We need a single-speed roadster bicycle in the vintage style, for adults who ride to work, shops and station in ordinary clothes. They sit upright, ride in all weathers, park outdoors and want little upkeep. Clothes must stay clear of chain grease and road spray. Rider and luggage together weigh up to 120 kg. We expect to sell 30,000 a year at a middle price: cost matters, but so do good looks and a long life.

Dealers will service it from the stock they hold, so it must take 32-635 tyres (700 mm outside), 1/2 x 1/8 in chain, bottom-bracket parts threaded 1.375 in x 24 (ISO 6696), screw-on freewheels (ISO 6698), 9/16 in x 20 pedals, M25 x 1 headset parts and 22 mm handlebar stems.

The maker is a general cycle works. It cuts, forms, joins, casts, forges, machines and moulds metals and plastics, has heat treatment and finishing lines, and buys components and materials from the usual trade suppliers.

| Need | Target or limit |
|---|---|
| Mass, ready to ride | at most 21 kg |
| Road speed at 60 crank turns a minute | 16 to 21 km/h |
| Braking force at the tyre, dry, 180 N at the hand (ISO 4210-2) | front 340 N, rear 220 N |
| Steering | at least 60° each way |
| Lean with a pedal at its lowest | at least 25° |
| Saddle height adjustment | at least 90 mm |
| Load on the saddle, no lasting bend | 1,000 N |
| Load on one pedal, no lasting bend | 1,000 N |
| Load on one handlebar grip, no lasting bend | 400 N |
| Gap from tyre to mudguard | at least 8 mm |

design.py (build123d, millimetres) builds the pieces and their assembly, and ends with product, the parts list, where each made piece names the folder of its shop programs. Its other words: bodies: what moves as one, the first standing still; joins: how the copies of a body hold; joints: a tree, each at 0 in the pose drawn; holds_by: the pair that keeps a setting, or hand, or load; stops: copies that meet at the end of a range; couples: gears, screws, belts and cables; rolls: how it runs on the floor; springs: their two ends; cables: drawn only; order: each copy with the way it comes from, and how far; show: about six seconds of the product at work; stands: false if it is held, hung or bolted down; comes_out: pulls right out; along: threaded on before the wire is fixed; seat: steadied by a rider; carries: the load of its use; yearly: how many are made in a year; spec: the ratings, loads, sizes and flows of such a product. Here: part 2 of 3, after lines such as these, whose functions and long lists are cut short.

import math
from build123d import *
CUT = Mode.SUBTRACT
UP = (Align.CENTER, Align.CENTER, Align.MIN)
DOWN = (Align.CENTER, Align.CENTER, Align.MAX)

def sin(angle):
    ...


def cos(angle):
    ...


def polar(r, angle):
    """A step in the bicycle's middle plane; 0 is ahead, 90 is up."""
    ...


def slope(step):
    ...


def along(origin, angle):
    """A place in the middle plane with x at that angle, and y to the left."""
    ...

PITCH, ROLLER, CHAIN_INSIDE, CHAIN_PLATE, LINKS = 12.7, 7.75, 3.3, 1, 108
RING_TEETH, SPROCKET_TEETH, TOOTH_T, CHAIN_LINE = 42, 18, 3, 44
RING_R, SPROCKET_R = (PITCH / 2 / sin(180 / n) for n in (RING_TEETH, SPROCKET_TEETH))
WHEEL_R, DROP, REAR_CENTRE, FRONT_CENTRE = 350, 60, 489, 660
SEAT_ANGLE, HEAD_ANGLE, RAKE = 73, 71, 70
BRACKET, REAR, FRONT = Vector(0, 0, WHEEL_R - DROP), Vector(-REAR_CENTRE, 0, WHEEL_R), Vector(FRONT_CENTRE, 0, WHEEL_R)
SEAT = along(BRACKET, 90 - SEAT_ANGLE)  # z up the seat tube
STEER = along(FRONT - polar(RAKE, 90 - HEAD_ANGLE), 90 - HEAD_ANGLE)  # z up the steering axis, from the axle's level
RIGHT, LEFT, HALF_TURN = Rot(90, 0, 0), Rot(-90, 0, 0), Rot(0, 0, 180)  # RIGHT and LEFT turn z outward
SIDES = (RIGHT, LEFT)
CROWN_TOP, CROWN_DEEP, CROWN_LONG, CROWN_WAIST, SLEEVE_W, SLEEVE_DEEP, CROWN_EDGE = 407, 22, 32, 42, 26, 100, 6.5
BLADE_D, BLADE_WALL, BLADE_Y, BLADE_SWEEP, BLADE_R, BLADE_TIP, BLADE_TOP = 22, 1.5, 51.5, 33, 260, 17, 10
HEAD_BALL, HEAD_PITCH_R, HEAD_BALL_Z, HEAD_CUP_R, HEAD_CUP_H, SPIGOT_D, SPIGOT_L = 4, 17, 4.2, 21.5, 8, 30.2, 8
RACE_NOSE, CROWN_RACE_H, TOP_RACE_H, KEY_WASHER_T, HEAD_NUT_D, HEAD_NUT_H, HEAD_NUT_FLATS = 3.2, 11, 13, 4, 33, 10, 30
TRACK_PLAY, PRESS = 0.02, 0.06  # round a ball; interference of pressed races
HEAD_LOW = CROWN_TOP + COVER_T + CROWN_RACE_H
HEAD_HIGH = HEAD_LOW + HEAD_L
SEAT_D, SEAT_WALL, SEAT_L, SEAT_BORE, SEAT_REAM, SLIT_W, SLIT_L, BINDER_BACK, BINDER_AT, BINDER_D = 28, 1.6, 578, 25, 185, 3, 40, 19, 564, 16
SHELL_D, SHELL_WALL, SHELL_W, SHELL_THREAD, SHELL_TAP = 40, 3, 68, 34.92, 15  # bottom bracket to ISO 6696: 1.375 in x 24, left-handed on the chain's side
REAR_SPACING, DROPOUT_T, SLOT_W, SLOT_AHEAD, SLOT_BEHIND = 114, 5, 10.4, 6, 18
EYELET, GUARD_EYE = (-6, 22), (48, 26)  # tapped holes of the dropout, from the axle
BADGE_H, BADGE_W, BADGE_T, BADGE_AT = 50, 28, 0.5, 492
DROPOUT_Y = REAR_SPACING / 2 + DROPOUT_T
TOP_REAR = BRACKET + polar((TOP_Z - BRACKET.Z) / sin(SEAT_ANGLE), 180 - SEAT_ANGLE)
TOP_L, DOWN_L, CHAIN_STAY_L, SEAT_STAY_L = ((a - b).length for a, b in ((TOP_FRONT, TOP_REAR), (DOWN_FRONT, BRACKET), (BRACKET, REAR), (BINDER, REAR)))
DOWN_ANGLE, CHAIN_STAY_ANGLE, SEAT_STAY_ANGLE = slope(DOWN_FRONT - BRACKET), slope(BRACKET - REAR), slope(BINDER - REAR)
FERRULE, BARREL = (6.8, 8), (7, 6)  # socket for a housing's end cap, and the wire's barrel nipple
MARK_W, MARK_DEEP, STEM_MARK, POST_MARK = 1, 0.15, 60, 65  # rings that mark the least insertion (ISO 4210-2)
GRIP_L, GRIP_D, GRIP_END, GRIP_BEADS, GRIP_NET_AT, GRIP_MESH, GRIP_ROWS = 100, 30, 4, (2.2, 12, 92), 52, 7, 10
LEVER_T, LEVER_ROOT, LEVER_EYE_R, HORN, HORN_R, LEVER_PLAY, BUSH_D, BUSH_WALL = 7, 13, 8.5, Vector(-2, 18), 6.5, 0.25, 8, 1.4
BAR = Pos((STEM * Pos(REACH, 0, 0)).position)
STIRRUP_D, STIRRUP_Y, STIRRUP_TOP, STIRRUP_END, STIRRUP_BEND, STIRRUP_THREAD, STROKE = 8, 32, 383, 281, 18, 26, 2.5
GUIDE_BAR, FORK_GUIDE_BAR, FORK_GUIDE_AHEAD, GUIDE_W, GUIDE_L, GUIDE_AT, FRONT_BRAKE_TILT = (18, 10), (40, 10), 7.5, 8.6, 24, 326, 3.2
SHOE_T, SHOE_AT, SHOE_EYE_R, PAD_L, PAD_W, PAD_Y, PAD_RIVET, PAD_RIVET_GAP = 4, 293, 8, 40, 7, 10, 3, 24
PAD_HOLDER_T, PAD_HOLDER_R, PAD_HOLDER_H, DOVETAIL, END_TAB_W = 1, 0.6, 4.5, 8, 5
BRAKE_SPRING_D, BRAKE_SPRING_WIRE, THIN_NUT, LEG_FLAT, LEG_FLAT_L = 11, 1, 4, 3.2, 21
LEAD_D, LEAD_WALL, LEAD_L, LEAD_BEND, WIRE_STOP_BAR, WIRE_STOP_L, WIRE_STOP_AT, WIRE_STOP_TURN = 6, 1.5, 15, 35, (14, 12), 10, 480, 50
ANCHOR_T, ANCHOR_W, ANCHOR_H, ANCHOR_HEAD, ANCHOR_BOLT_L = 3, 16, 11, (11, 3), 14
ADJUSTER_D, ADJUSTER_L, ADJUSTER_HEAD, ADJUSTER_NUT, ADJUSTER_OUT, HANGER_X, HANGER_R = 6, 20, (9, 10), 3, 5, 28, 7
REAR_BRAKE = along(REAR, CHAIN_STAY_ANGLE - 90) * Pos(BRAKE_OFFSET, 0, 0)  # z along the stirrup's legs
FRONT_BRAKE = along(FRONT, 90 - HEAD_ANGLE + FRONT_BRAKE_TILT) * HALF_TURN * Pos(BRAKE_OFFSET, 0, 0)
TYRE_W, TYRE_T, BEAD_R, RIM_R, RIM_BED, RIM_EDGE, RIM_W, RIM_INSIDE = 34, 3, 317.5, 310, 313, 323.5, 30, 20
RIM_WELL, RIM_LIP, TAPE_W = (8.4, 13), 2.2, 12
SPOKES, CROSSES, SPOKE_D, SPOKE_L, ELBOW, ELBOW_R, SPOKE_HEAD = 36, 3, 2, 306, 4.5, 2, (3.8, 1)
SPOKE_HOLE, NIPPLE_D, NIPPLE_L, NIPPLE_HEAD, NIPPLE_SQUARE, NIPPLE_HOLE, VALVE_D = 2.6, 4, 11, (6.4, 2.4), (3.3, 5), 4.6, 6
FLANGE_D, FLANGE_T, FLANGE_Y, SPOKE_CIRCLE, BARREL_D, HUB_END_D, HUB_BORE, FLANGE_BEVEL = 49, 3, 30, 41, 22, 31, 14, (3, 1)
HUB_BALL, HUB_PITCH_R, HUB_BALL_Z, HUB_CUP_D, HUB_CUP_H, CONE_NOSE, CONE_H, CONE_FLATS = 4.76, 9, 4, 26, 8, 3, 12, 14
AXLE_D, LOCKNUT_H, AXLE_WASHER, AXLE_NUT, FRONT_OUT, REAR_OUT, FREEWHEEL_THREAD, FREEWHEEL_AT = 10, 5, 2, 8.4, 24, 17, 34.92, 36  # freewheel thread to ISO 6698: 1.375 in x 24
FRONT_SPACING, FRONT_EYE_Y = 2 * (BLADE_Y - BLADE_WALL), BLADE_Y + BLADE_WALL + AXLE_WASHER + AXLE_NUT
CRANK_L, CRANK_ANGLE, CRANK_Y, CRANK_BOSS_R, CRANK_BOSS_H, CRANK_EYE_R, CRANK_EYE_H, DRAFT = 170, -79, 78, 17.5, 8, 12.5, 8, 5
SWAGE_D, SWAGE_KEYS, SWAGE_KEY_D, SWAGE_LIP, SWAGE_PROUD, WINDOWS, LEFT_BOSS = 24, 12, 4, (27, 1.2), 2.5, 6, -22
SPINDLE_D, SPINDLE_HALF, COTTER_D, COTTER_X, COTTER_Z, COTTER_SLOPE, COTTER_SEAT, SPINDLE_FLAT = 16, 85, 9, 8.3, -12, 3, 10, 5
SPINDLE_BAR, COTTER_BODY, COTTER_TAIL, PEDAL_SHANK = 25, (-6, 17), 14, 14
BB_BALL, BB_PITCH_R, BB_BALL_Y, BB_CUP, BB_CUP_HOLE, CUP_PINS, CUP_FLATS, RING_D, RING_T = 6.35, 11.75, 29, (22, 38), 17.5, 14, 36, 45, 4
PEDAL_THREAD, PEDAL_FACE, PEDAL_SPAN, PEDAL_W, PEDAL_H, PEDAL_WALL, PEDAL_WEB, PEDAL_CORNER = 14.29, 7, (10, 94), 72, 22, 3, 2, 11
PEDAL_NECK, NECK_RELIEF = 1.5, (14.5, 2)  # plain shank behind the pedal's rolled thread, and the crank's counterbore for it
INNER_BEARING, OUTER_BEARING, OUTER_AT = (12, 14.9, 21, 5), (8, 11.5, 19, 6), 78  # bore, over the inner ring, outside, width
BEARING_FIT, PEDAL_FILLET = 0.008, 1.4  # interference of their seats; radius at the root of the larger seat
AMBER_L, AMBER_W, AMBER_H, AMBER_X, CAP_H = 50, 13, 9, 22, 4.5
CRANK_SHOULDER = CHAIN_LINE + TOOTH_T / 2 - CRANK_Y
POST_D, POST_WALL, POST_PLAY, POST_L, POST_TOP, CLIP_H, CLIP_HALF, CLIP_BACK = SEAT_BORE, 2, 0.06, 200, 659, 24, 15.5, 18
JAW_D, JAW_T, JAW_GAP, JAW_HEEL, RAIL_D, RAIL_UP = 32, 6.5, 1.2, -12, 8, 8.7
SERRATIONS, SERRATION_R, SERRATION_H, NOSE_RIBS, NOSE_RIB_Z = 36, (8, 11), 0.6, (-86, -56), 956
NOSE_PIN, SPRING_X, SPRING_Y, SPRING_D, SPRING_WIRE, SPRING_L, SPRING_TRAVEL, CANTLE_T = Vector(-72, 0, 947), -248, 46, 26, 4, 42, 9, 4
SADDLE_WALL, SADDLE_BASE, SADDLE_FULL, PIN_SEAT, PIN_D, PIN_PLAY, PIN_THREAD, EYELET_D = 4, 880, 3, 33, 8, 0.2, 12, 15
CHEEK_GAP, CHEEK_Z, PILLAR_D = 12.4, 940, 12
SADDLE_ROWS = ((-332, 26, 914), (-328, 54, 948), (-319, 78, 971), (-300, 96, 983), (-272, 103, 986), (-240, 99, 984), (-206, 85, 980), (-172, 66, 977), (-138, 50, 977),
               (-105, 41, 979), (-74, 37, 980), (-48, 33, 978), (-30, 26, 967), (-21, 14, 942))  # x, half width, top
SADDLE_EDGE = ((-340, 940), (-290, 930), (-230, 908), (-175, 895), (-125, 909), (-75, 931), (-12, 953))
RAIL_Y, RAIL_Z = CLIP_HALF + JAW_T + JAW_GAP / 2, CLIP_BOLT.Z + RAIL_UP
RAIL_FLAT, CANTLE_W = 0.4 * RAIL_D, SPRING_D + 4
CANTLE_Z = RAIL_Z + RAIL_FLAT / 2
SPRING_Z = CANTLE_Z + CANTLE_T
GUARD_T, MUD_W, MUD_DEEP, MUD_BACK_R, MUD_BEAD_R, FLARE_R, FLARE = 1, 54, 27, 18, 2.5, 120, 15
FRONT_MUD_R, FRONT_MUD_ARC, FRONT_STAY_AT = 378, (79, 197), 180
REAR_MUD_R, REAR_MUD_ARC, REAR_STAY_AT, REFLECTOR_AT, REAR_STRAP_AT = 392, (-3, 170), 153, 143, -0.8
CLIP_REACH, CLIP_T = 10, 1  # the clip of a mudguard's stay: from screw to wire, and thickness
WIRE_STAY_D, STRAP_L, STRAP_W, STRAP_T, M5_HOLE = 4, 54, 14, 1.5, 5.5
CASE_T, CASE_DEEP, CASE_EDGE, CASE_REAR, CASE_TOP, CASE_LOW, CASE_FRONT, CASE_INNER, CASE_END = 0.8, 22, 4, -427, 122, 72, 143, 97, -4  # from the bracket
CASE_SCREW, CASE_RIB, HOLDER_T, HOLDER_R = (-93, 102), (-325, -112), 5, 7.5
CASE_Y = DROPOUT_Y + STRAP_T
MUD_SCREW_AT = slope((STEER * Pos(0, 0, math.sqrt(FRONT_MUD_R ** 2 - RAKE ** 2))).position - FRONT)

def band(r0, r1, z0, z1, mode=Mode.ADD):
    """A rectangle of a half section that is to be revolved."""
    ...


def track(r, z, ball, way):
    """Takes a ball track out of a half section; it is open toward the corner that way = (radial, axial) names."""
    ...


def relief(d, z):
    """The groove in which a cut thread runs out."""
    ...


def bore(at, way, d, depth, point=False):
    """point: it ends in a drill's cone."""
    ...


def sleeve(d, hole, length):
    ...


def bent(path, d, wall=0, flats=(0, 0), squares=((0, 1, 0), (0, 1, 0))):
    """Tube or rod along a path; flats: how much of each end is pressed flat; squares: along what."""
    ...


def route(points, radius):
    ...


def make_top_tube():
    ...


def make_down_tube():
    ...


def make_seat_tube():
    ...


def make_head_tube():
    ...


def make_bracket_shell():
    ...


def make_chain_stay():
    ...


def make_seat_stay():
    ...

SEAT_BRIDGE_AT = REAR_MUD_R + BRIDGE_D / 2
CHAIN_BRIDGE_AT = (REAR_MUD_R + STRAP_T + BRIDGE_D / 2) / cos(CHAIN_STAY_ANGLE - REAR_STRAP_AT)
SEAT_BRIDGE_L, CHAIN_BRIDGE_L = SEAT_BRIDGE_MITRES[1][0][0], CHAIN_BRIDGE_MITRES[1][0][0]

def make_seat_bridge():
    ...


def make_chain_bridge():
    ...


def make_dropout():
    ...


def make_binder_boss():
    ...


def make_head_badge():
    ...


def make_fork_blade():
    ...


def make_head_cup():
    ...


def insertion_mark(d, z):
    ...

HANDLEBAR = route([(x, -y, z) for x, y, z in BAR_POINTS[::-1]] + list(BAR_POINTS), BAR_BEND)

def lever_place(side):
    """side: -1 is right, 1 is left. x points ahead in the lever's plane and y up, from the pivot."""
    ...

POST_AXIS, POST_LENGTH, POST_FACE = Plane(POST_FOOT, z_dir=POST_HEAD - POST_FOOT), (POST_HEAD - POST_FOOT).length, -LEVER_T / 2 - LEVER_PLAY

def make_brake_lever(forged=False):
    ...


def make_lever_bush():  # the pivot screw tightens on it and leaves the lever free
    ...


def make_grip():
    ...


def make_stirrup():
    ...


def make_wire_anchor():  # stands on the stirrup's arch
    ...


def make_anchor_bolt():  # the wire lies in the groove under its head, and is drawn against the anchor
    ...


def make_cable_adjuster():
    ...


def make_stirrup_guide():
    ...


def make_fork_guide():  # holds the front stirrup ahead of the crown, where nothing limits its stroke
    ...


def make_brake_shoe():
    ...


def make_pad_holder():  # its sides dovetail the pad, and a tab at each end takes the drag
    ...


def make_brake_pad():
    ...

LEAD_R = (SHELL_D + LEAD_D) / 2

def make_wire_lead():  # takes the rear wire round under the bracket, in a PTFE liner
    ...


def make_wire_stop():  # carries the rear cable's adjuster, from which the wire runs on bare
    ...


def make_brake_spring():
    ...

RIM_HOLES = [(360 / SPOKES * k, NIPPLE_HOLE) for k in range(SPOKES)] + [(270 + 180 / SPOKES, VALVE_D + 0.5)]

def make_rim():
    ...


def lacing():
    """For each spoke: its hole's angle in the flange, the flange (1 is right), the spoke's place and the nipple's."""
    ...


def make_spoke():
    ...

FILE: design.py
def make_nipple(finished=True):
    with BuildPart() as part:
        with BuildSketch(Plane.XZ):
            Polygon((SPOKE_D / 2, -NIPPLE_L), (NIPPLE_D / 2, -NIPPLE_L), (NIPPLE_D / 2, 0), (NIPPLE_HEAD[0] / 2, NIPPLE_HEAD[1] / 2), (NIPPLE_HEAD[0] / 2, NIPPLE_HEAD[1]),
                    (SPOKE_D / 2, NIPPLE_HEAD[1]), align=None)
        revolve()
        if finished:
            with Locations((0, 0, NIPPLE_HEAD[1])):
                Box(8, 1, 1.2, align=DOWN, mode=CUT)  # for the lacing driver
            with Locations((0, 0, -NIPPLE_L)):
                with PolarLocations(NIPPLE_SQUARE[0] / 2 + 0.5, 4):
                    Box(1, NIPPLE_D, NIPPLE_SQUARE[1], align=UP, mode=CUT)  # for the spoke key
    return part.part


def cup_floor(spacing):
    """From a hub's middle to the floor of its cup."""
    return spacing / 2 - LOCKNUT_H - CONE_H

def hub_shell(spacing, freewheel, drilled):
    end, inner = cup_floor(spacing) + HUB_CUP_H, FLANGE_Y - FLANGE_T / 2
    with BuildPart() as part:
        with BuildSketch(Plane.XZ) as half:
            Polygon((HUB_BORE / 2, 0), (BARREL_D / 2, 0), (BARREL_D / 2, 12), (HUB_END_D / 2, inner), (FLANGE_D / 2, inner), (FLANGE_D / 2, inner + FLANGE_T - FLANGE_BEVEL[1]),
                    (FLANGE_D / 2 - FLANGE_BEVEL[0], inner + FLANGE_T), (HUB_END_D / 2, inner + FLANGE_T), (HUB_END_D / 2, end), (HUB_BORE / 2, end), align=None)  # the outer spokes lie on the bevel
            fillet([v for v in half.vertices() if abs(v.X - HUB_END_D / 2) + abs(v.Y - inner) < 0.01], 2.5)
            fillet([v for v in half.vertices() if abs(v.Y - 12) < 0.01], 25)
            band(0, HUB_CUP_D / 2, end - HUB_CUP_H, end, CUT)
            mirror(about=Plane.XZ)
            if freewheel:
                band(HUB_END_D / 2, FREEWHEEL_THREAD / 2 + 1, inner + FLANGE_T, FREEWHEEL_AT)
                band(HUB_END_D / 2, FREEWHEEL_THREAD / 2, FREEWHEEL_AT, end)
                relief(FREEWHEEL_THREAD, FREEWHEEL_AT)
        revolve()
        if drilled:
            with Locations(*[Rot(0, 0, angle) * Pos(SPOKE_CIRCLE / 2, 0, flange * FLANGE_Y) for angle, flange, _, _ in lacing()]):
                Cylinder(SPOKE_HOLE / 2, FLANGE_T, mode=CUT)
    return part.part


def make_front_hub(drilled=True):
    return hub_shell(FRONT_SPACING, False, drilled)


def make_rear_hub(drilled=True):
    return hub_shell(REAR_SPACING, True, drilled)


def make_hub_cup():
    with BuildPart() as part:
        with BuildSketch(Plane.XZ) as half:
            band(HUB_BORE / 2, (HUB_CUP_D + PRESS) / 2, 0, HUB_CUP_H)
            fillet(half.vertices().group_by(Axis.Y)[0].sort_by(Axis.X)[-1], 1)
            track(HUB_PITCH_R, HUB_BALL_Z, HUB_BALL, (-1, 1))
        revolve()
    return part.part


def make_hub_cone(flats=True):
    with BuildPart() as part:
        with BuildSketch(Plane.XZ):
            band(AXLE_D / 2, HUB_PITCH_R + 2, CONE_NOSE, HUB_CUP_H + 1)  # its rim closes the cup against dust
            track(HUB_PITCH_R, HUB_BALL_Z, HUB_BALL, (1, -1))
        revolve()
        with BuildSketch(Plane.XY.offset(HUB_CUP_H + 1)):
            RegularPolygon(CONE_FLATS / 2, 6, major_radius=False) if flats else Circle(CONE_FLATS / 2 / cos(30))
            Circle(AXLE_D / 2, mode=CUT)
        extrude(amount=CONE_H - HUB_CUP_H - 1)
    return part.part


def axle(length):
    with BuildPart() as part:
        Cylinder(AXLE_D / 2, length)
        chamfer(part.edges().filter_by(GeomType.CIRCLE), 0.7)
    return part.part


def make_front_axle():
    return axle(FRONT_SPACING + 2 * FRONT_OUT)


def make_rear_axle():
    return axle(REAR_SPACING + 2 * REAR_OUT)


TYRE_R = WHEEL_R - TYRE_W / 2
TAPE_R = BEAD_R - 1


def tyre_room(inset):
    """The section that the inner tube fills."""
    with BuildSketch() as face:
        with Locations((TYRE_R, 0)):
            Circle(TYRE_W / 2 - TYRE_T - inset)
        split(bisect_by=Plane.YZ.offset(RIM_EDGE + TYRE_T + inset))
        band(BEAD_R + inset, TYRE_R, TYRE_T + inset - RIM_INSIDE / 2, RIM_INSIDE / 2 - TYRE_T - inset)
    return face.sketch


def make_tyre():
    with BuildPart() as part:
        with BuildSketch(Plane.XZ):
            with Locations((TYRE_R, 0)):
                Circle(TYRE_W / 2)
                with PolarLocations(TYRE_W / 2, 6, -50, 120):
                    Rectangle(2, 1.2, mode=CUT)  # ribbed tread
            band(0, RIM_EDGE, -TYRE_W, TYRE_W, CUT)
            band(BEAD_R, TYRE_R, -RIM_INSIDE / 2, RIM_INSIDE / 2)
            add(tyre_room(0), mode=CUT)
        revolve()
        with Locations(*[(0, 0, k * (TYRE_W / 2 - 0.5)) for k in (1, -1)]):
            with PolarLocations(TYRE_R + 12, 150):
                Box(8, 2, 7, mode=CUT)  # blocks along each shoulder
    return part.part


VALVE = Rot(0, 0, RIM_HOLES[-1][0]) * Pos(BEAD_R, 0, 0) * Rot(0, -90, 0)


def make_inner_tube():
    with BuildPart() as part:
        with BuildSketch(Plane.XZ):
            add(tyre_room(0))
            add(tyre_room(1.2), mode=CUT)
        revolve()
        with Locations(VALVE * Pos(0, 0, -0.2)):
            Cylinder(VALVE_D / 2, 32, align=UP)
    return part.part


def make_rim_tape():
    with BuildPart() as part:
        Cylinder(BEAD_R, TAPE_W)
        Hole(TAPE_R)
        with Locations(VALVE):
            Cylinder(VALVE_D / 2 + 0.25, 5, align=UP, mode=CUT)
    return part.part


def ball_cage(r, ball, count):
    with BuildPart() as part:
        Cylinder(r + ball / 5, ball / 5)
        Hole(r - ball / 5)
        with PolarLocations(r, count):
            Sphere(ball / 2)
    return part.part


# ---- drive

def toothed(teeth, r):
    """The outline of a chain wheel, with a gap on the x axis."""
    seat = ROLLER / 2 + 0.1
    with BuildSketch() as gap:
        with BuildLine():
            mouth = Vector(r - seat * cos(62), seat * sin(62))
            tip = mouth + Vector(sin(62), cos(62)) * 8
            ThreePointArc(mouth, (r - seat, 0), (mouth.X, -mouth.Y))
            Polyline((mouth.X, -mouth.Y), (tip.X, -tip.Y), tip, mouth)
        make_face()
    with BuildSketch() as wheel:
        Circle(r + 2.2)
        with PolarLocations(0, teeth):
            add(gap.sketch, mode=CUT)
    return wheel.sketch


def swage():
    """The fluted spigot that keys the chainring to the crank."""
    with BuildSketch() as face:
        Circle(SWAGE_D / 2)
        with PolarLocations(SWAGE_D / 2, SWAGE_KEYS):
            Circle(SWAGE_KEY_D / 2, mode=CUT)
    return face.sketch


def make_chainring():
    with BuildPart() as part:
        with BuildSketch(mode=Mode.PRIVATE) as drop:
            with BuildLine():
                flanks = FilletPolyline((41, -19), (8, 0), (41, 19), radius=13)
                TangentArc((41, 19), (41, -19), tangent=flanks % 1)
            make_face()
        with BuildSketch(Plane.XY.offset(-TOOTH_T / 2)):
            add(toothed(RING_TEETH, RING_R))
            with PolarLocations(0, WINDOWS, 180 / WINDOWS):
                add(drop.sketch, mode=CUT)
            add(swage(), mode=CUT)
        extrude(amount=TOOTH_T)
    return part.part


def crank_forging(boss_end):
    with BuildPart() as part:
        for x, wide, thick in ((0, 13, 7), (CRANK_L, 8.5, 6.4)):
            with BuildSketch(Plane.YZ.offset(x)):
                Ellipse(wide, thick)
        loft()
        for x, r, low, high in ((0, CRANK_BOSS_R, boss_end, CRANK_BOSS_H), (CRANK_L, CRANK_EYE_R, -CRANK_EYE_H, CRANK_EYE_H)):
            with BuildSketch(Plane.XZ.shift_origin((x, 0, 0))) as half:
                lean = sin(DRAFT) / cos(DRAFT)
                Polygon((0, low), (r + low * lean, low), (r, 0), (r - high * lean, high), (0, high), align=None)
                fillet([v for v in half.vertices() if v.X > 1 and abs(v.Y) > 1], 1.5)
            revolve(axis=Axis((x, 0, 0), (0, 0, 1)))
    return part.part


def crank(forging, way):
    """way: the side on which the cotter's nut lies."""
    with BuildPart() as part:
        add(forging)
        Hole(SPINDLE_D / 2)
        with Locations((CRANK_L, 0, PEDAL_FACE)):
            Hole(PEDAL_THREAD / 2)
            Cylinder(9.5, 2, align=UP, mode=CUT)
        bore((CRANK_L, 0, PEDAL_FACE), (0, 0, -1), *NECK_RELIEF)
        bore((COTTER_X, -20, COTTER_Z), (0, 1, 0), COTTER_D, 40)
        bore((COTTER_X, way * COTTER_SEAT, COTTER_Z), (0, way, 0), 13, 20)
    return part.part


SWAGE_END = CRANK_SHOULDER - TOOTH_T - SWAGE_PROUD  # of the spigot before it is upset

def make_right_crank(upset=True):
    with BuildPart() as part:
        add(crank_forging(SWAGE_END))
        split(bisect_by=Plane.XY.offset(CRANK_SHOULDER))
        with BuildSketch(Plane.XY.offset(CRANK_SHOULDER)):
            add(swage())
        extrude(amount=-TOOTH_T if upset else SWAGE_END - CRANK_SHOULDER)
        if upset:  # swaged over the chainring
            with BuildSketch(Plane.XY.offset(CRANK_SHOULDER - TOOTH_T)):
                Circle(SWAGE_LIP[0] / 2)
            extrude(amount=-SWAGE_LIP[1])
    return crank(part.part, -1)


def make_left_crank():
    return crank(crank_forging(LEFT_BOSS), 1)


def make_spindle(flats=True):
    with BuildPart() as part:
        with BuildSketch(Plane.XZ) as half:
            band(0, BB_PITCH_R, 0, BB_CUP[1] + 2)
            track(BB_PITCH_R, BB_BALL_Y, BB_BALL, (1, 1))
            band(0, SPINDLE_BAR / 2, 0, BB_BALL_Y - 5)
            band(0, SPINDLE_D / 2 - 0.015, 0, SPINDLE_HALF)
            chamfer(half.vertices().group_by(Axis.Y)[-1].sort_by(Axis.X)[-1], 1)
            mirror(about=Plane.XZ)
        revolve()
        for way in (1, -1) * flats:
            with Locations((way * (SPINDLE_FLAT + 5), 0, way * (CRANK_Y + COTTER_Z))):
                Box(10, 20, COTTER_D + 1, mode=CUT)
    return part.part


COTTER_FLAT = Plane((SPINDLE_FLAT / cos(COTTER_SLOPE) - COTTER_X, 0, 0), z_dir=polar(1, COTTER_SLOPE))


def make_cotter(flat=True):
    with BuildPart() as part:
        with BuildSketch(Plane.XZ) as half:
            band(0, COTTER_D / 2 - 0.03, *COTTER_BODY)
            chamfer(half.vertices().group_by(Axis.X)[-1], 1)
        revolve()
        if flat:
            split(bisect_by=COTTER_FLAT)
        with Locations((0, 0, COTTER_BODY[0])):
            Cylinder(3, COTTER_TAIL, align=DOWN)
    return part.part

def bracket_cup(flange):
    with BuildPart() as part:
        with BuildSketch(Plane.XZ):
            band(BB_CUP_HOLE / 2, SHELL_THREAD / 2, *BB_CUP)
            track(BB_PITCH_R, BB_BALL_Y, BB_BALL, (-1, -1))
            if flange:
                band(SHELL_THREAD / 2, SHELL_D / 2, SHELL_W / 2, BB_CUP[1])
                relief(SHELL_THREAD, SHELL_W / 2 - 2)
        revolve()
        if flange:
            Box(2 * SHELL_D, CUP_FLATS, 2 * SHELL_W, mode=Mode.INTERSECT)  # for a spanner
        else:
            with Locations((0, 0, BB_CUP[1])):
                with PolarLocations(CUP_PINS, 2):
                    Hole(1.5, 3)  # for a pin spanner
    return part.part


def make_fixed_cup():
    return bracket_cup(True)


def make_adjustable_cup():
    return bracket_cup(False)


def make_lockring():
    with BuildPart() as part:
        with BuildSketch():
            Circle(RING_D / 2 + 1)
            with PolarLocations(RING_D / 2 + 2, 3):
                RectangleRounded(6, 6, 1.5, mode=CUT)
            Circle(SHELL_THREAD / 2, mode=CUT)
        extrude(amount=RING_T)
    return part.part


CHAIN_LEAN = math.degrees(math.asin((RING_R - SPROCKET_R) / CHAIN_STAY_L))


def chain_pins():
    """The pins from the bracket's middle, seen from the right, and the angle of one that lies on the sprocket."""
    hub, top, low = Vector(-REAR_CENTRE, DROP), 90 + CHAIN_STAY_ANGLE + CHAIN_LEAN, CHAIN_STAY_ANGLE - CHAIN_LEAN - 90
    on = lambda centre, r, angle: centre + Vector(r * cos(angle), r * sin(angle))
    ring = [a for k in range(-RING_TEETH, RING_TEETH) if low <= (a := CRANK_ANGLE + 360 / RING_TEETH * k) <= top]
    wrap = SPROCKET_TEETH // 2
    sprocket = [180 + CHAIN_STAY_ANGLE + 360 / SPROCKET_TEETH * (k - (wrap - 1) / 2) for k in range(wrap)]
    front, back = [on(Vector(), RING_R, a) for a in ring], [on(hub, SPROCKET_R, a) for a in sprocket]
    free = LINKS - len(front) - len(back)
    run = lambda a, b, n: [a + (b - a) * (k + 1) / (n + 1) for k in range(n)]
    return front + run(front[-1], back[0], free // 2) + back + run(back[-1], front[0], free - free // 2), sprocket[0]


def make_chain():
    links = []
    for inside in (CHAIN_INSIDE, CHAIN_INSIDE + 2 * CHAIN_PLATE + 0.1):
        with BuildPart() as link:
            with BuildSketch(Plane.XY.offset(inside / 2)):
                SlotCenterToCenter(PITCH, ROLLER + 0.5)
                with GridLocations(1, 2 * 7.8, 1, 2):
                    Circle(5, mode=CUT)
            extrude(amount=CHAIN_PLATE)
            mirror(about=Plane.XY)
            with GridLocations(PITCH, 1, 2, 1):
                if links:
                    Cylinder(1.6, inside + 2 * CHAIN_PLATE + 0.8)
                else:
                    Cylinder(ROLLER / 2, inside)
                    Hole(1.8)
        links.append(link.solid())
    pins = chain_pins()[0]
    return Part([links[k % 2].moved(Location((a + b) / 2, (0, 0, math.degrees(math.atan2(b.Y - a.Y, b.X - a.X))))) for k, (a, b) in enumerate(zip(pins, pins[1:] + pins[:1]))])


def make_freewheel_core():
    with BuildPart() as part:
        with BuildSketch(Plane.XZ):
            band(FREEWHEEL_THREAD / 2, 26, FREEWHEEL_AT, FREEWHEEL_AT + 15)
            band(22, 26, FREEWHEEL_AT + 2, FREEWHEEL_AT + 13, CUT)
        revolve()
    return part.part


def make_freewheel_sprocket():
    with BuildPart() as part:
        with BuildSketch(Plane.XY.offset(CHAIN_LINE - TOOTH_T / 2)):
            add(toothed(SPROCKET_TEETH, SPROCKET_R))
        extrude(amount=TOOTH_T)
        with Locations((0, 0, FREEWHEEL_AT + 2)):
            Cylinder(28, 11, align=UP)
        Cylinder(22, 200, mode=CUT)
    return part.part


def pedal_cores(stock=0):
    """The room for spindle and bearings: from the crank's side, and from the outer end."""
    large, small = ((size[2] - BEARING_FIT) / 2 - stock for size in (INNER_BEARING, OUTER_BEARING))
    floor = PEDAL_SPAN[0] + INNER_BEARING[3] - stock
    for points in (((0, PEDAL_SPAN[0]), (large, PEDAL_SPAN[0]), (large - stock / 2, floor), (8.5, floor), (7, OUTER_AT), (0, OUTER_AT)),
                   ((0, OUTER_AT + 3 * stock), (small - stock, OUTER_AT + 3 * stock), (small, PEDAL_SPAN[1]), (0, PEDAL_SPAN[1]))):
        with BuildPart() as core:
            with BuildSketch(Plane.XZ):
                Polygon(*points, align=None)
            revolve()
        yield core.part


def make_pedal_body(stock=0):
    middle = Plane.XZ.shift_origin((0, 0, sum(PEDAL_SPAN) / 2))
    with BuildPart() as part:
        with BuildSketch(middle) as cage:
            Rectangle(PEDAL_W, PEDAL_SPAN[1] - PEDAL_SPAN[0] - 1)
            chamfer(cage.vertices(), PEDAL_CORNER)
            fillet(cage.vertices(), 8)
        extrude(amount=PEDAL_H / 2, taper=2)
        with BuildSketch(middle.offset(PEDAL_H / 2)):
            add(cage.sketch_local)
            offset(amount=-PEDAL_WALL)
        extrude(amount=PEDAL_WEB / 2 - PEDAL_H / 2, taper=3, mode=CUT)
        mirror(about=Plane.XZ)
        with BuildSketch(Plane.XZ):
            Polygon((0, PEDAL_SPAN[0]), (13, PEDAL_SPAN[0]), (13, PEDAL_SPAN[0] + 6), (10.8, PEDAL_SPAN[0] + 12), (9.5, OUTER_AT - 8), (12.2, OUTER_AT), (12.2, PEDAL_SPAN[1]), (0, PEDAL_SPAN[1]), align=None)
        revolve()
        add(list(pedal_cores(stock)), mode=CUT)
    return part.part


PEDAL_COLLAR, PEDAL_TIP, PEDAL_SEATS = PEDAL_SPAN[0] - PEDAL_FILLET, OUTER_AT + OUTER_BEARING[3] - 0.5, [(size[0] + BEARING_FIT) / 2 for size in (INNER_BEARING, OUTER_BEARING)]


def make_pedal_spindle(machined=True):
    with BuildPart() as part:
        with BuildSketch(Plane.XZ) as half:
            seat, tip = PEDAL_SEATS
            Polygon((0, -PEDAL_SHANK), (PEDAL_THREAD / 2, -PEDAL_SHANK), (PEDAL_THREAD / 2, 0), (9, 0), (9, PEDAL_COLLAR), (seat, PEDAL_COLLAR),
                    (seat, PEDAL_SPAN[0] + 8), (5.8, PEDAL_SPAN[0] + 9), (5, OUTER_AT - 2), (5, OUTER_AT), (tip, OUTER_AT), (tip, PEDAL_TIP), (0, PEDAL_TIP), align=None)
            fillet([v for v in half.vertices() if abs(v.X - seat) + abs(v.Y - PEDAL_COLLAR) < 0.01], PEDAL_FILLET)
        revolve()
        if machined:
            Box(30, 15, 200, mode=Mode.INTERSECT)  # spanner flats
            bore((0, 0, PEDAL_TIP), (0, 0, -1), 5, 11)
            bore((0, 0, PEDAL_TIP), (0, 0, -1), 4.2, 14)
    return part.part


def make_pedal_cap():
    with BuildPart() as part:
        with BuildSketch(Plane.XZ):
            band(0, OUTER_BEARING[2] / 2, -CAP_H, 0)
            with Locations((OUTER_BEARING[2] / 2 - 0.5, -CAP_H / 2)):
                Circle(0.8)  # this bead is squeezed in the bore
            band(0, OUTER_BEARING[2] / 2 - 2, -CAP_H, -1.5, CUT)
        revolve()
    return part.part


def amber_block(inset):
    with BuildPart() as part:
        with BuildSketch():
            RectangleRounded(AMBER_W - 2 * inset, AMBER_L - 2 * inset, 3 - inset)
        extrude(amount=AMBER_H - inset, taper=2)
    return part.part


def make_pedal_reflector():
    with BuildPart() as part:
        add(amber_block(0))
        add(amber_block(2), mode=CUT)
    return part.part


# ---- saddle

def make_seat_post():
    with BuildPart() as part:
        add(sleeve(POST_D - POST_PLAY, POST_D - 2 * POST_WALL, POST_L))
        insertion_mark(POST_D - POST_PLAY, POST_MARK)
    return part.part


def serrations():
    """Radial teeth on the xy plane, which keep the saddle's tilt."""
    with BuildPart() as tooth:
        with BuildSketch(Plane.YZ.offset(SERRATION_R[0])):
            Polygon((-SERRATION_H, 0), (SERRATION_H, 0), (0, SERRATION_H), align=None)
        extrude(amount=SERRATION_R[1] - SERRATION_R[0])
    return [Rot(0, 0, 360 / SERRATIONS * k) * tooth.part for k in range(SERRATIONS)]


def make_saddle_clip(cast=False):
    with BuildPart() as part:
        with BuildSketch():
            Circle(CLIP_HALF - 0.2)
            with Locations((-CLIP_BACK + 2, 0)):
                RectangleRounded(28, 2 * CLIP_HALF, 2)
            Circle(POST_D / 2 - 0.5 * cast, mode=CUT)
            with Locations((-CLIP_BACK, 0)):
                Rectangle(34, SLIT_W, mode=CUT)
        extrude(amount=CLIP_H / 2, both=True)
        add([along((-CLIP_BACK, 0, 0), SEAT_ANGLE - 90) * side * Pos(0, 0, CLIP_HALF) * tooth for side in SIDES for tooth in serrations()])
        if not cast:
            bore((-CLIP_BACK, -20, 0), (0, 1, 0), 8.5, 40)
    return part.part


def make_rail_jaw():
    with BuildPart() as part:
        add(sleeve(JAW_D, 8.5, JAW_T + JAW_GAP / 2))
        with Locations((0, JAW_HEEL, JAW_T)):
            Box(JAW_D, JAW_D, JAW_GAP, align=(Align.CENTER, Align.MIN, Align.MIN), mode=CUT)  # two jaws rock on their heels and close on the rail
        bore((-JAW_D, RAIL_UP, JAW_T + JAW_GAP / 2), (1, 0, 0), RAIL_D, 2 * JAW_D)
        add(serrations(), mode=CUT)
    return part.part


RAIL_EYE = 8
RAIL = route([NOSE_PIN + polar(RAIL_EYE, 28), NOSE_PIN + polar((RAIL_Z - NOSE_PIN.Z) / sin(28), 28), (SPRING_X - CANTLE_W / 2, 0, RAIL_Z)], 30)


def make_saddle_rail():
    with BuildPart() as part:
        add(bent(RAIL, RAIL_D, 0, (2.4 * RAIL_EYE, CANTLE_W), ((0, 1, 0), (0, 0, 1))))
        bore(NOSE_PIN - (0, 5, 0), (0, 1, 0), PIN_D + PIN_PLAY, 10)
        bore((SPRING_X, 0, CANTLE_Z), (0, 0, -1), 5.2, 10)
    return part.part


def make_cantle_plate():
    with BuildPart() as part:
        with BuildSketch():
            SlotCenterToCenter(2 * SPRING_Y, CANTLE_W, rotation=90)
            with GridLocations(1, 2 * RAIL_Y, 1, 2):
                Circle(2.6, mode=CUT)
            with Locations((1, -SPRING_Y), (1, SPRING_Y)):
                SlotOverall(BUSH_D + 3, BUSH_D + 0.5, mode=CUT)
        extrude(amount=CANTLE_T)
    return part.part


def make_spring_sleeve():  # its screw tightens on it, and it slides in the cantle plate
    return sleeve(BUSH_D, BUSH_D - 2 * BUSH_WALL, CANTLE_T + SPRING_TRAVEL)


def make_nose_pin():  # a screw tightens on each end, and leaves the saddle's walls free
    with BuildPart() as part:
        Cylinder(PIN_D / 2, 2 * PIN_SEAT)
        for way in (1, -1):
            bore((0, 0, -way * PIN_SEAT), (0, 0, way), 5, PIN_THREAD)
            bore((0, 0, -way * PIN_SEAT), (0, 0, way), 4.2, PIN_THREAD + 3, point=True)
    return part.part


def make_saddle_spring():
    return sleeve(SPRING_D, SPRING_D - 2 * SPRING_WIRE, SPRING_L)


def saddle_body(wall):
    """All that lies under the saddle's skin, or under its inner face."""
    sections = []
    for k, (x, half, top) in enumerate(SADDLE_ROWS):
        before, after = SADDLE_ROWS[max(k - 1, 0)], SADDLE_ROWS[min(k + 1, len(SADDLE_ROWS) - 1)]
        flare, rise = (math.atan2(after[i] - before[i], after[0] - before[0]) for i in (1, 2))
        x, half, top = x + wall * math.sin(rise), half - wall * (math.cos(rise) + (math.sin(flare) ** 2 - math.sin(rise) ** 2 * 0.6) * 0.5), top - wall * math.cos(rise)
        arch = [Vector(x, half * math.copysign(abs(cos(a)) ** (2 / SADDLE_FULL), cos(a)) * (1 - 0.04 * sin(a)), SADDLE_BASE + (top - SADDLE_BASE) * abs(sin(a)) ** (2 / SADDLE_FULL))
                for a in (0, 10, 28, 50, 72, 90, 108, 130, 152, 170, 180)]
        sections.append(Wire([Edge.make_spline(arch, parameters=list(range(len(arch)))), Edge.make_line(arch[-1], arch[0])]))
    return Solid.make_loft(sections)


def saddle_outside():
    with BuildPart() as part:
        add(saddle_body(0))
        with Locations(Pos(NOSE_PIN) * RIGHT):
            Cylinder(EYELET_D / 2, 2 * PIN_SEAT)  # a pad for each washer of the pin
    return part.part


def under_saddle():
    """All that lies below the saddle's edge."""
    with BuildPart() as part:
        with BuildSketch(Plane.XZ):
            with BuildLine():
                edge = Spline(*SADDLE_EDGE)
                Polyline(edge @ 1, (20, (edge @ 1).Y), (20, 850), (-360, 850), (-360, (edge @ 0).Y), edge @ 0)
            make_face()
        extrude(amount=130, both=True)
    return part.part


def saddle_room():  # the hollow under the saddle, round its spring seats, pillars and ribs
    with BuildPart() as part:
        add(saddle_body(SADDLE_WALL))
        for y in (-SPRING_Y, SPRING_Y):
            with BuildSketch(Plane.XZ.shift_origin((SPRING_X, 0, 0)).offset(-y)):
                low, seat, roof = SPRING_Z + SPRING_TRAVEL, SPRING_Z + SPRING_L, 995
                Polygon((2, low), (PILLAR_D / 2, low), (PILLAR_D / 2 + 0.5, roof), (1.5, roof), align=None)
                Polygon((SPRING_D / 2 - 3.3, seat), (SPRING_D / 2 - 0.5, seat), (SPRING_D / 2, roof), (SPRING_D / 2 - 3.8, roof), align=None)
            revolve(axis=Axis((SPRING_X, y, 0), (0, 0, 1)), mode=CUT)
        with BuildSketch(Plane.XZ):
            for x in NOSE_RIBS:
                Polygon((x - 1.7, NOSE_RIB_Z), (x + 1.7, NOSE_RIB_Z), (x + 2.2, roof), (x - 2.2, roof), align=None)
        extrude(amount=SPRING_Y, both=True, mode=CUT)
        for side in (1, -1):  # cheeks keep the nose centred between the rails' eyes
            with BuildSketch(Plane((NOSE_PIN.X, side * (RAIL_Y + RAIL_FLAT / 2 + 0.4 + 8), CHEEK_Z))):
                with GridLocations(CHEEK_GAP, 1, 2, 1):
                    Rectangle(3, 16)
            extrude(amount=30, taper=-0.6, mode=CUT)
    return part.part


def nose_core(way):
    """The pin's hole and the seat of its washer, on one side."""
    with BuildPart(Plane(NOSE_PIN, z_dir=(0, way, 0)).offset(PIN_SEAT)) as part:
        Cylinder((PIN_D + PIN_PLAY) / 2, 8, align=DOWN)
        Cone(EYELET_D / 2 + 0.5, EYELET_D / 2 + 2.5, 100, align=UP)
    return part.part


def make_saddle_top():
    with BuildPart() as part:
        add(saddle_outside())
        add(saddle_room(), mode=CUT)
        add(under_saddle(), mode=CUT)
        add([nose_core(1), nose_core(-1)], mode=CUT)
    return part.part


# ---- mudguards and chain guard

def mud_section(r):
    """A round back, and a bead rolled outward along each edge."""
    foot, bead = r - MUD_DEEP + MUD_BEAD_R, MUD_W / 2 - MUD_BEAD_R
    with BuildSketch() as face:
        with Locations((r - MUD_DEEP, 0)):
            for inset, mode in ((0, Mode.ADD), (GUARD_T, CUT)):
                RectangleRounded(2 * (MUD_DEEP - inset), 2 * (bead - MUD_BEAD_R + GUARD_T - inset), MUD_BACK_R - inset, mode=mode)
        split(bisect_by=Plane.YZ.offset(foot))
        with BuildSketch():
            with Locations((foot, bead)):
                Circle(MUD_BEAD_R)
                Circle(MUD_BEAD_R - GUARD_T, mode=CUT)
            band(foot, r, 0, bead, CUT)
            mirror(about=Plane.XZ)
    return face.sketch


def mudguard(r, arc, flare, screws):
    start = Plane.XZ.rotated((0, 0, arc[0]))
    with BuildPart() as part:
        revolve(start * mud_section(r), Axis.Z, arc[1] - arc[0])
        if flare:  # its tip turns outward
            revolve(start * mud_section(r), Axis(start.x_dir * (r + FLARE_R), (0, 0, 1)), flare)
        for angle in screws:
            bore((0, 0, 0), (cos(angle), sin(angle), 0), M5_HOLE, 2 * r)
    return part.part


FRONT_SCREWS = (MUD_SCREW_AT, FRONT_STAY_AT + math.degrees(CLIP_REACH / (FRONT_MUD_R + WIRE_STAY_D / 2)))
REAR_SCREWS = (REAR_STRAP_AT, SEAT_STAY_ANGLE, REFLECTOR_AT, REAR_STAY_AT + math.degrees(CLIP_REACH / (REAR_MUD_R + WIRE_STAY_D / 2)))
FRONT_MUD, REAR_MUD = (FRONT_MUD_R, FRONT_MUD_ARC, FLARE, FRONT_SCREWS), (REAR_MUD_R, REAR_MUD_ARC, 0, REAR_SCREWS)


def make_front_mudguard():
    return mudguard(*FRONT_MUD)


def make_rear_mudguard():
    return mudguard(*REAR_MUD)


def wire_stay(eye, back, y, hole):
    """The path of a wire from an eye at each side round the back of the mudguard, and its place."""
    r, span = (hole + WIRE_STAY_D) / 2, (back - eye).length
    length = math.sqrt(span ** 2 - r ** 2)
    legs = route([(0, -y, r), (25, -y, r), (length, -MUD_W / 2 - 1, r), (length, MUD_W / 2 + 1, r), (25, y, r), (0, y, r)], 20)
    loops = [Edge.make_three_point_arc(*[polar(r, a) + (0, side * y, 0) for a in (5, 200, 90)[::-side]]) for side in (-1, 1)]
    return Wire([loops[0], *legs.edges(), loops[1]]), along(eye, slope(back - eye) - math.degrees(math.asin(r / span)))


REAR_EYE = REAR + (EYELET[0], 0, EYELET[1])
FRONT_STAY, FRONT_STAY_PLACE = wire_stay(FRONT, FRONT + polar(FRONT_MUD_R + WIRE_STAY_D / 2, FRONT_STAY_AT), FRONT_EYE_Y + WIRE_STAY_D / 2, AXLE_D + 0.4)

REAR_STAY, REAR_STAY_PLACE = wire_stay(REAR_EYE, REAR + polar(REAR_MUD_R + WIRE_STAY_D / 2, REAR_STAY_AT), DROPOUT_Y + WIRE_STAY_D / 2, 5.4)


def make_front_mudguard_stay():
    return bent(FRONT_STAY, WIRE_STAY_D)


def make_rear_mudguard_stay():
    return bent(REAR_STAY, WIRE_STAY_D)


def make_stay_clip():
    with BuildPart() as part:
        with BuildSketch(Plane.XZ):
            with Locations((CLIP_REACH, WIRE_STAY_D / 2 - 0.15)):
                Circle(WIRE_STAY_D / 2 + CLIP_T)
            band(-6, 2 * CLIP_REACH, -5, 0.4, CUT)
            band(-6, CLIP_REACH, 0, CLIP_T)
            with Locations((CLIP_REACH, WIRE_STAY_D / 2 - 0.15)):
                SlotCenterPoint((0, -2), (0, 0), WIRE_STAY_D, mode=CUT)
        extrude(amount=5, both=True)
        Hole(M5_HOLE / 2)
    return part.part


def make_strap():
    with BuildPart() as part:
        with BuildSketch():
            SlotCenterPoint(((STRAP_L - STRAP_W) / 2, 0), (0, 0), STRAP_W)
            Circle(M5_HOLE / 2, mode=CUT)
        extrude(amount=STRAP_T)
    return part.part


def case_body(grow):
    """The closed pan that the chain guard is trimmed from; z = 0 is the inside of its face."""
    with BuildPart() as part:
        with BuildSketch(Plane.XY.offset(grow)):
            with BuildLine():
                left, top, front = CASE_REAR - grow, CASE_TOP + grow, CASE_FRONT + grow
                FilletPolyline((left, -40), (front, -40), (front, top), (left, top), radius=(10 + grow, 10 + grow, 112 + grow, 25 + grow), close=True)
            make_face()
        extrude(amount=-CASE_DEEP - 8 - grow)
        fillet(part.edges().group_by(Axis.Z)[-1], CASE_EDGE + grow)
        for z, wide in ((grow, 9), (grow + 1.5, 3)):
            with BuildSketch(Plane((sum(CASE_RIB) / 2, CASE_SCREW[1] - 2, z))):
                SlotCenterToCenter(CASE_RIB[1] - CASE_RIB[0], wide + grow / 2)
        loft(ruled=True)
    return part.part

def case_outline():
    with BuildSketch() as face:
        with BuildLine():
            tip, chain = CASE_REAR + CASE_EDGE + 2, CASE_TOP - 16  # the flange stops short of the chain's upper run
            FilletPolyline((tip, chain), (tip, CASE_LOW), (CASE_INNER, CASE_LOW), (CASE_INNER, CASE_END), radius=(22, 68))
            Polyline((CASE_INNER, CASE_END), (CASE_FRONT + 9, CASE_END), (CASE_FRONT + 9, CASE_TOP + 9), (CASE_REAR - 9, CASE_TOP + 9), (CASE_REAR - 9, chain), (tip, chain))
        make_face()
    return face.sketch


def make_chain_guard():
    with BuildPart() as part:
        add(case_body(CASE_T))
        add(case_body(0), mode=CUT)
        extrude(Pos(0, 0, -CASE_DEEP) * case_outline(), amount=2 * CASE_DEEP, dir=(0, 0, 1), mode=Mode.INTERSECT)
        with Locations(CASE_SCREW):
            Hole(M5_HOLE / 2)
    return part.part


HOLDER_LEGS, HOLDER_STEP = (12, 16, 62), CASE_Y - SEAT_D / 2  # tip, first bend and the seat tube's middle, from the screw


def make_guard_holder():
    tip, knee, end = HOLDER_LEGS
    with BuildPart() as part:
        with BuildSketch(Plane.XZ):
            with BuildLine():
                FilletPolyline((-tip, 0), (knee + HOLDER_T, 0), (knee + HOLDER_T, HOLDER_T - HOLDER_STEP), (end + 8, HOLDER_T - HOLDER_STEP), radius=(HOLDER_R + HOLDER_T, HOLDER_R))
                FilletPolyline((-tip, -HOLDER_T), (knee, -HOLDER_T), (knee, -HOLDER_STEP), (end + 8, -HOLDER_STEP), radius=(HOLDER_R, HOLDER_R + HOLDER_T))
                Line((-tip, 0), (-tip, -HOLDER_T))
                Line((end + 8, -HOLDER_STEP), (end + 8, HOLDER_T - HOLDER_STEP))
            make_face()
        extrude(amount=STRAP_W / 2, both=True)
        Hole(2.5)
    return part.part


def make_rear_reflector():
    with BuildPart() as part:
        with BuildSketch(Plane.XZ) as side:
            Polygon((-24, 0), (24, 0), (-14, 24), align=None)
            fillet(side.vertices().sort_by(Axis.Y)[-1], 4)
        extrude(amount=14, both=True)
        Cylinder(2.5, 8, align=DOWN)
    return part.part


# ---- standard parts

def nut(d, flats, height):
    with BuildPart() as part:
        Cylinder(flats / 2 / cos(30), height, align=UP)
        chamfer(part.edges().filter_by(GeomType.CIRCLE), flats / 16)
        with BuildSketch():
            RegularPolygon(flats / 2, 6, major_radius=False)
            if d:
                Circle(d / 2, mode=CUT)
        extrude(amount=height, mode=Mode.INTERSECT)
    return part.part


def lock_nut(d, flats, height, whole):
    with BuildPart() as part:
        add(nut(d, flats, height))
        with Locations((0, 0, height)):
            Cone(0.47 * flats, 0.4 * flats, whole - height, align=UP)
        Hole(d / 2)
    return part.part


def bolt(d, length, flats, height):
    with BuildPart() as part:
        add(nut(0, flats, height))
        Cylinder(d / 2, length, align=DOWN)
    return part.part


def screw(d, length, head, height, key, edge):
    with BuildPart() as part:
        Cylinder(head / 2, height, align=UP)
        fillet(part.edges().sort_by(Axis.Z)[-1], edge)
        Cylinder(d / 2, length, align=DOWN)
        with BuildSketch(Plane.XY.offset(height)):
            RegularPolygon(key / 2, 6, major_radius=False)
        extrude(amount=-0.6 * height, mode=CUT)
    return part.part


def rivet(d, grip):
    with BuildPart() as part:
        with Locations((0, 0, 0.6 * d)):
            Cylinder(0.875 * d, grip + 1.2 * d, align=DOWN)
        fillet(part.edges().filter_by(GeomType.CIRCLE), 0.55 * d)
        with Locations((0, 0, -grip)):
            add(sleeve(2 * d, d, grip), mode=CUT)
    return part.part


# ---- places

OVER = Rot(180, 0, 0)
CROWN, HEAD_CUPS = STEER * Pos(0, 0, CROWN_TOP), (STEER * Pos(0, 0, HEAD_LOW) * OVER, STEER * Pos(0, 0, HEAD_HIGH))
CHAIN_STAYS, SEAT_STAYS, ACROSS = along(REAR, CHAIN_STAY_ANGLE), along(REAR, SEAT_STAY_ANGLE), Plane.YZ.location
WHEELS = (Pos(FRONT) * RIGHT, Pos(REAR) * RIGHT)
HUB_ENDS = [Pos(axle) * side * Pos(0, 0, cup_floor(spacing)) for axle, spacing in ((FRONT, FRONT_SPACING), (REAR, REAR_SPACING)) for side in SIDES]
AXLE_ENDS = [Pos(axle) * side * Pos(0, 0, y) for axle, y in ((FRONT, BLADE_Y + BLADE_WALL), (REAR, DROPOUT_Y)) for side in SIDES]
BRAKES = (FRONT_BRAKE, REAR_BRAKE)
LEGS = [brake * turn * Pos(0, STIRRUP_Y, 0) for brake in BRAKES for turn in (Pos(), HALF_TURN)]
SHOE_TOPS = [brake * Pos(0, y, SHOE_AT + SHOE_T + PAD_HOLDER_T) for brake in BRAKES for y in (PAD_Y, -PAD_Y)]
FORK_GUIDES = (LEGS[0] * Pos(0, 0, GUIDE_AT), FRONT_BRAKE * Pos(0, -STIRRUP_Y, GUIDE_AT + GUIDE_L) * OVER)
ANCHORS = [brake * Pos(-ANCHOR_T / 2, 0, STIRRUP_TOP + STIRRUP_D / 2 + ANCHOR_H) * ACROSS for brake in (FRONT_BRAKE * HALF_TURN, REAR_BRAKE)]  # z away from the frame
LEVERS = [BAR * lever_place(side) for side in (-1, 1)]
GRIPS = [BAR * Plane(HANDLEBAR @ k, z_dir=(HANDLEBAR % k) * way).location * Pos(0, 0, GRIP_END - GRIP_L) for k, way in ((0, -1), (1, 1))]
DRIVE = Pos(BRACKET) * RIGHT
SPINDLE = DRIVE * Rot(0, 0, CRANK_ANGLE)
CRANKS = (SPINDLE * Pos(0, 0, CRANK_Y), SPINDLE * Rot(0, 180, 0) * Pos(0, 0, CRANK_Y))
COTTERS = [place * Pos(COTTER_X, 0, COTTER_Z) * side for place, side in zip(CRANKS, (LEFT, RIGHT))]
PEDALS = [Pos((place * Pos(CRANK_L, 0, PEDAL_FACE)).position) * side for place, side in zip(CRANKS, SIDES)]
AMBERS = [pedal * Pos(x, 0, sum(PEDAL_SPAN) / 2) * side * Pos(0, 0, PEDAL_WEB / 2) for pedal in PEDALS for x in (-AMBER_X, AMBER_X) for side in SIDES]
CROWN_SEAT, FRONT_CLIP, STRAP_SEAT, BRIDGE_SEAT, REFLECTOR_SEAT, REAR_CLIP = (along(axle + polar(r, a), a - 90) for axle, r, screws in ((FRONT, FRONT_MUD_R, FRONT_SCREWS), (REAR, REAR_MUD_R, REAR_SCREWS)) for a in screws)
CLIPS = (FRONT_CLIP, REAR_CLIP)
INSIDE = Pos(0, 0, -GUARD_T) * OVER
GUARD_STRAP = Pos(REAR) * RIGHT * Pos(*GUARD_EYE, DROPOUT_Y) * Rot(0, 0, 18)
GUARD_SEATS = (CROWN_SEAT * INSIDE, BRIDGE_SEAT * INSIDE, DRIVE * Pos(*CASE_SCREW, CASE_Y + CASE_T), GUARD_STRAP * Pos(0, 0, STRAP_T))  # of the screws in tapped holes
STAY_SEATS = [Pos(REAR_EYE) * side * Pos(0, 0, DROPOUT_Y + WIRE_STAY_D) for side in SIDES]
PIVOTS = [place * turn * Pos(0, 0, POST_FACE) for place, turn in zip(LEVERS, (Pos(), OVER))]
DOWN_TUBE = along(BRACKET, DOWN_ANGLE)
WIRE_STOP = DOWN_TUBE * Rot(WIRE_STOP_TURN, 0, 0) * Pos(WIRE_STOP_AT, 0, -LEAD_R) * ACROSS * Rot(0, 0, 90)
ADJUSTERS = (HEAD_CUPS[1] * Pos(HANGER_X, 0, TOP_RACE_H + KEY_WASHER_T), WIRE_STOP)  # the seats of their locknuts
NOSE_ENDS = [Pos(NOSE_PIN) * side * Pos(0, 0, PIN_SEAT) for side in SIDES]
SPRING_FEET = [Pos(SPRING_X, y, SPRING_Z) for y in (-SPRING_Y, SPRING_Y)]
JAW_GRIP = RAIL_Y + JAW_GAP / 2 + JAW_T

if __name__ == "__main__":
    chain_stay, seat_stay, dropout, boss, guide, blade, head_cup = make_chain_stay(), make_seat_stay(), make_dropout(), make_binder_boss(), make_stirrup_guide(), make_fork_blade(), make_head_cup()
    lever, bush, grip, stirrup, shoe, pad, brake_spring = make_brake_lever(), make_lever_bush(), make_grip(), make_stirrup(), make_brake_shoe(), make_brake_pad(), make_brake_spring()
    rim, spoke, nipple, hub_cup, hub_cone, tyre, tube, tape = make_rim(), make_spoke(), make_nipple(), make_hub_cup(), make_hub_cone(), make_tyre(), make_inner_tube(), make_rim_tape()
    cotter, pedal_body, pedal_spindle, pedal_cap, amber = make_cotter(), make_pedal_body(), make_pedal_spindle(), make_pedal_cap(), make_pedal_reflector()
    jaw, rail, saddle_spring, strap, stay_clip = make_rail_jaw(), make_saddle_rail(), make_saddle_spring(), make_strap(), make_stay_clip()
    head_balls, hub_balls, bracket_balls = ball_cage(HEAD_PITCH_R, HEAD_BALL, 20), ball_cage(HUB_PITCH_R, HUB_BALL, 9), ball_cage(BB_PITCH_R, BB_BALL, 9)
    rings = [sleeve(size[k + 1], size[k], size[3]) for size in (INNER_BEARING, OUTER_BEARING) for k in (0, 1)]
    m5_lock, m6_lock, m8_lock, m8_thin = lock_nut(5, 8, 4.7, 6.2), lock_nut(6, 10, 5.2, 7), lock_nut(8, 13, 6.8, 9.2), nut(8, 13, THIN_NUT)
    m6_nut, axle_locknut, axle_nut = nut(6, 10, 5.2), nut(AXLE_D, 16, LOCKNUT_H), nut(AXLE_D, 16, AXLE_NUT)
    cantle_rivet, pad_rivet, spring_sleeve, pad_holder, fork_guide = rivet(5, CANTLE_T + RAIL_FLAT), rivet(PAD_RIVET, SHOE_T + PAD_HOLDER_T), make_spring_sleeve(), make_pad_holder(), make_fork_guide()
    anchor, anchor_bolt, adjuster, barrel, m6_thin, m6x16 = make_wire_anchor(), make_anchor_bolt(), make_cable_adjuster(), Cylinder(BARREL[0] / 2, BARREL[1]), nut(6, 10, ADJUSTER_NUT), screw(6, 16, 10, 6, 5, 0.6)
    spring_washer, large_washer, m6_washer, axle_washer = sleeve(9.2, 5.1, 1.2), sleeve(15, 5.3, 1), sleeve(12, 6.4, 1.6), sleeve(20, 10.5, AXLE_WASHER)
    m5x8, m5x10, m5x12, spring_screw = *[screw(5, length, 9.5, 2.75, 3, 2.3) for length in (8, 10, 12)], screw(4.8, 32, 9.5, 3.7, 3, 2.5)
    assembly = Compound(children=[
        DRIVE * make_bracket_shell(),  # Bracket shell-1
        along(BRACKET, 180 - SEAT_ANGLE) * make_seat_tube(),  # Seat tube-1
        DOWN_TUBE * make_down_tube(),  # Down tube-1
        Pos(TOP_REAR) * make_top_tube(),  # Top tube-1
        STEER * Pos(0, 0, HEAD_LOW) * make_head_tube(),  # Head tube-1
        *[CHAIN_STAYS * turn * chain_stay for turn in (OVER, Pos())],  # Chain stay
        *[SEAT_STAYS * turn * seat_stay for turn in (OVER, Pos())],  # Seat stay
        *[WHEELS[1] * Pos(0, 0, z) * dropout for z in (REAR_SPACING / 2, -DROPOUT_Y)],  # Dropout
        *[SEAT * Pos(-BINDER_BACK, 0, BINDER_AT) * side * Pos(0, 0, SLIT_W / 2) * boss for side in SIDES],  # Binder boss
        SEAT_STAYS * Pos(SEAT_BRIDGE_AT, -SEAT_BRIDGE_L / 2, 0) * ACROSS * make_seat_bridge(),  # Seat bridge-1
        CHAIN_STAYS * Pos(CHAIN_BRIDGE_AT, -CHAIN_BRIDGE_L / 2, 0) * ACROSS * make_chain_bridge(),  # Chain bridge-1
        STRAP_SEAT * strap,  # Mudguard strap-1
        DRIVE * Pos(*CASE_SCREW, CASE_Y) * make_guard_holder(),  # Guard holder-1
        Pos(BRACKET) * make_wire_lead(),  # Wire lead-1
        WIRE_STOP * make_wire_stop(),  # Wire stop-1
        STEER * Pos(0, 0, BADGE_AT) * make_head_badge(),  # Head badge-1
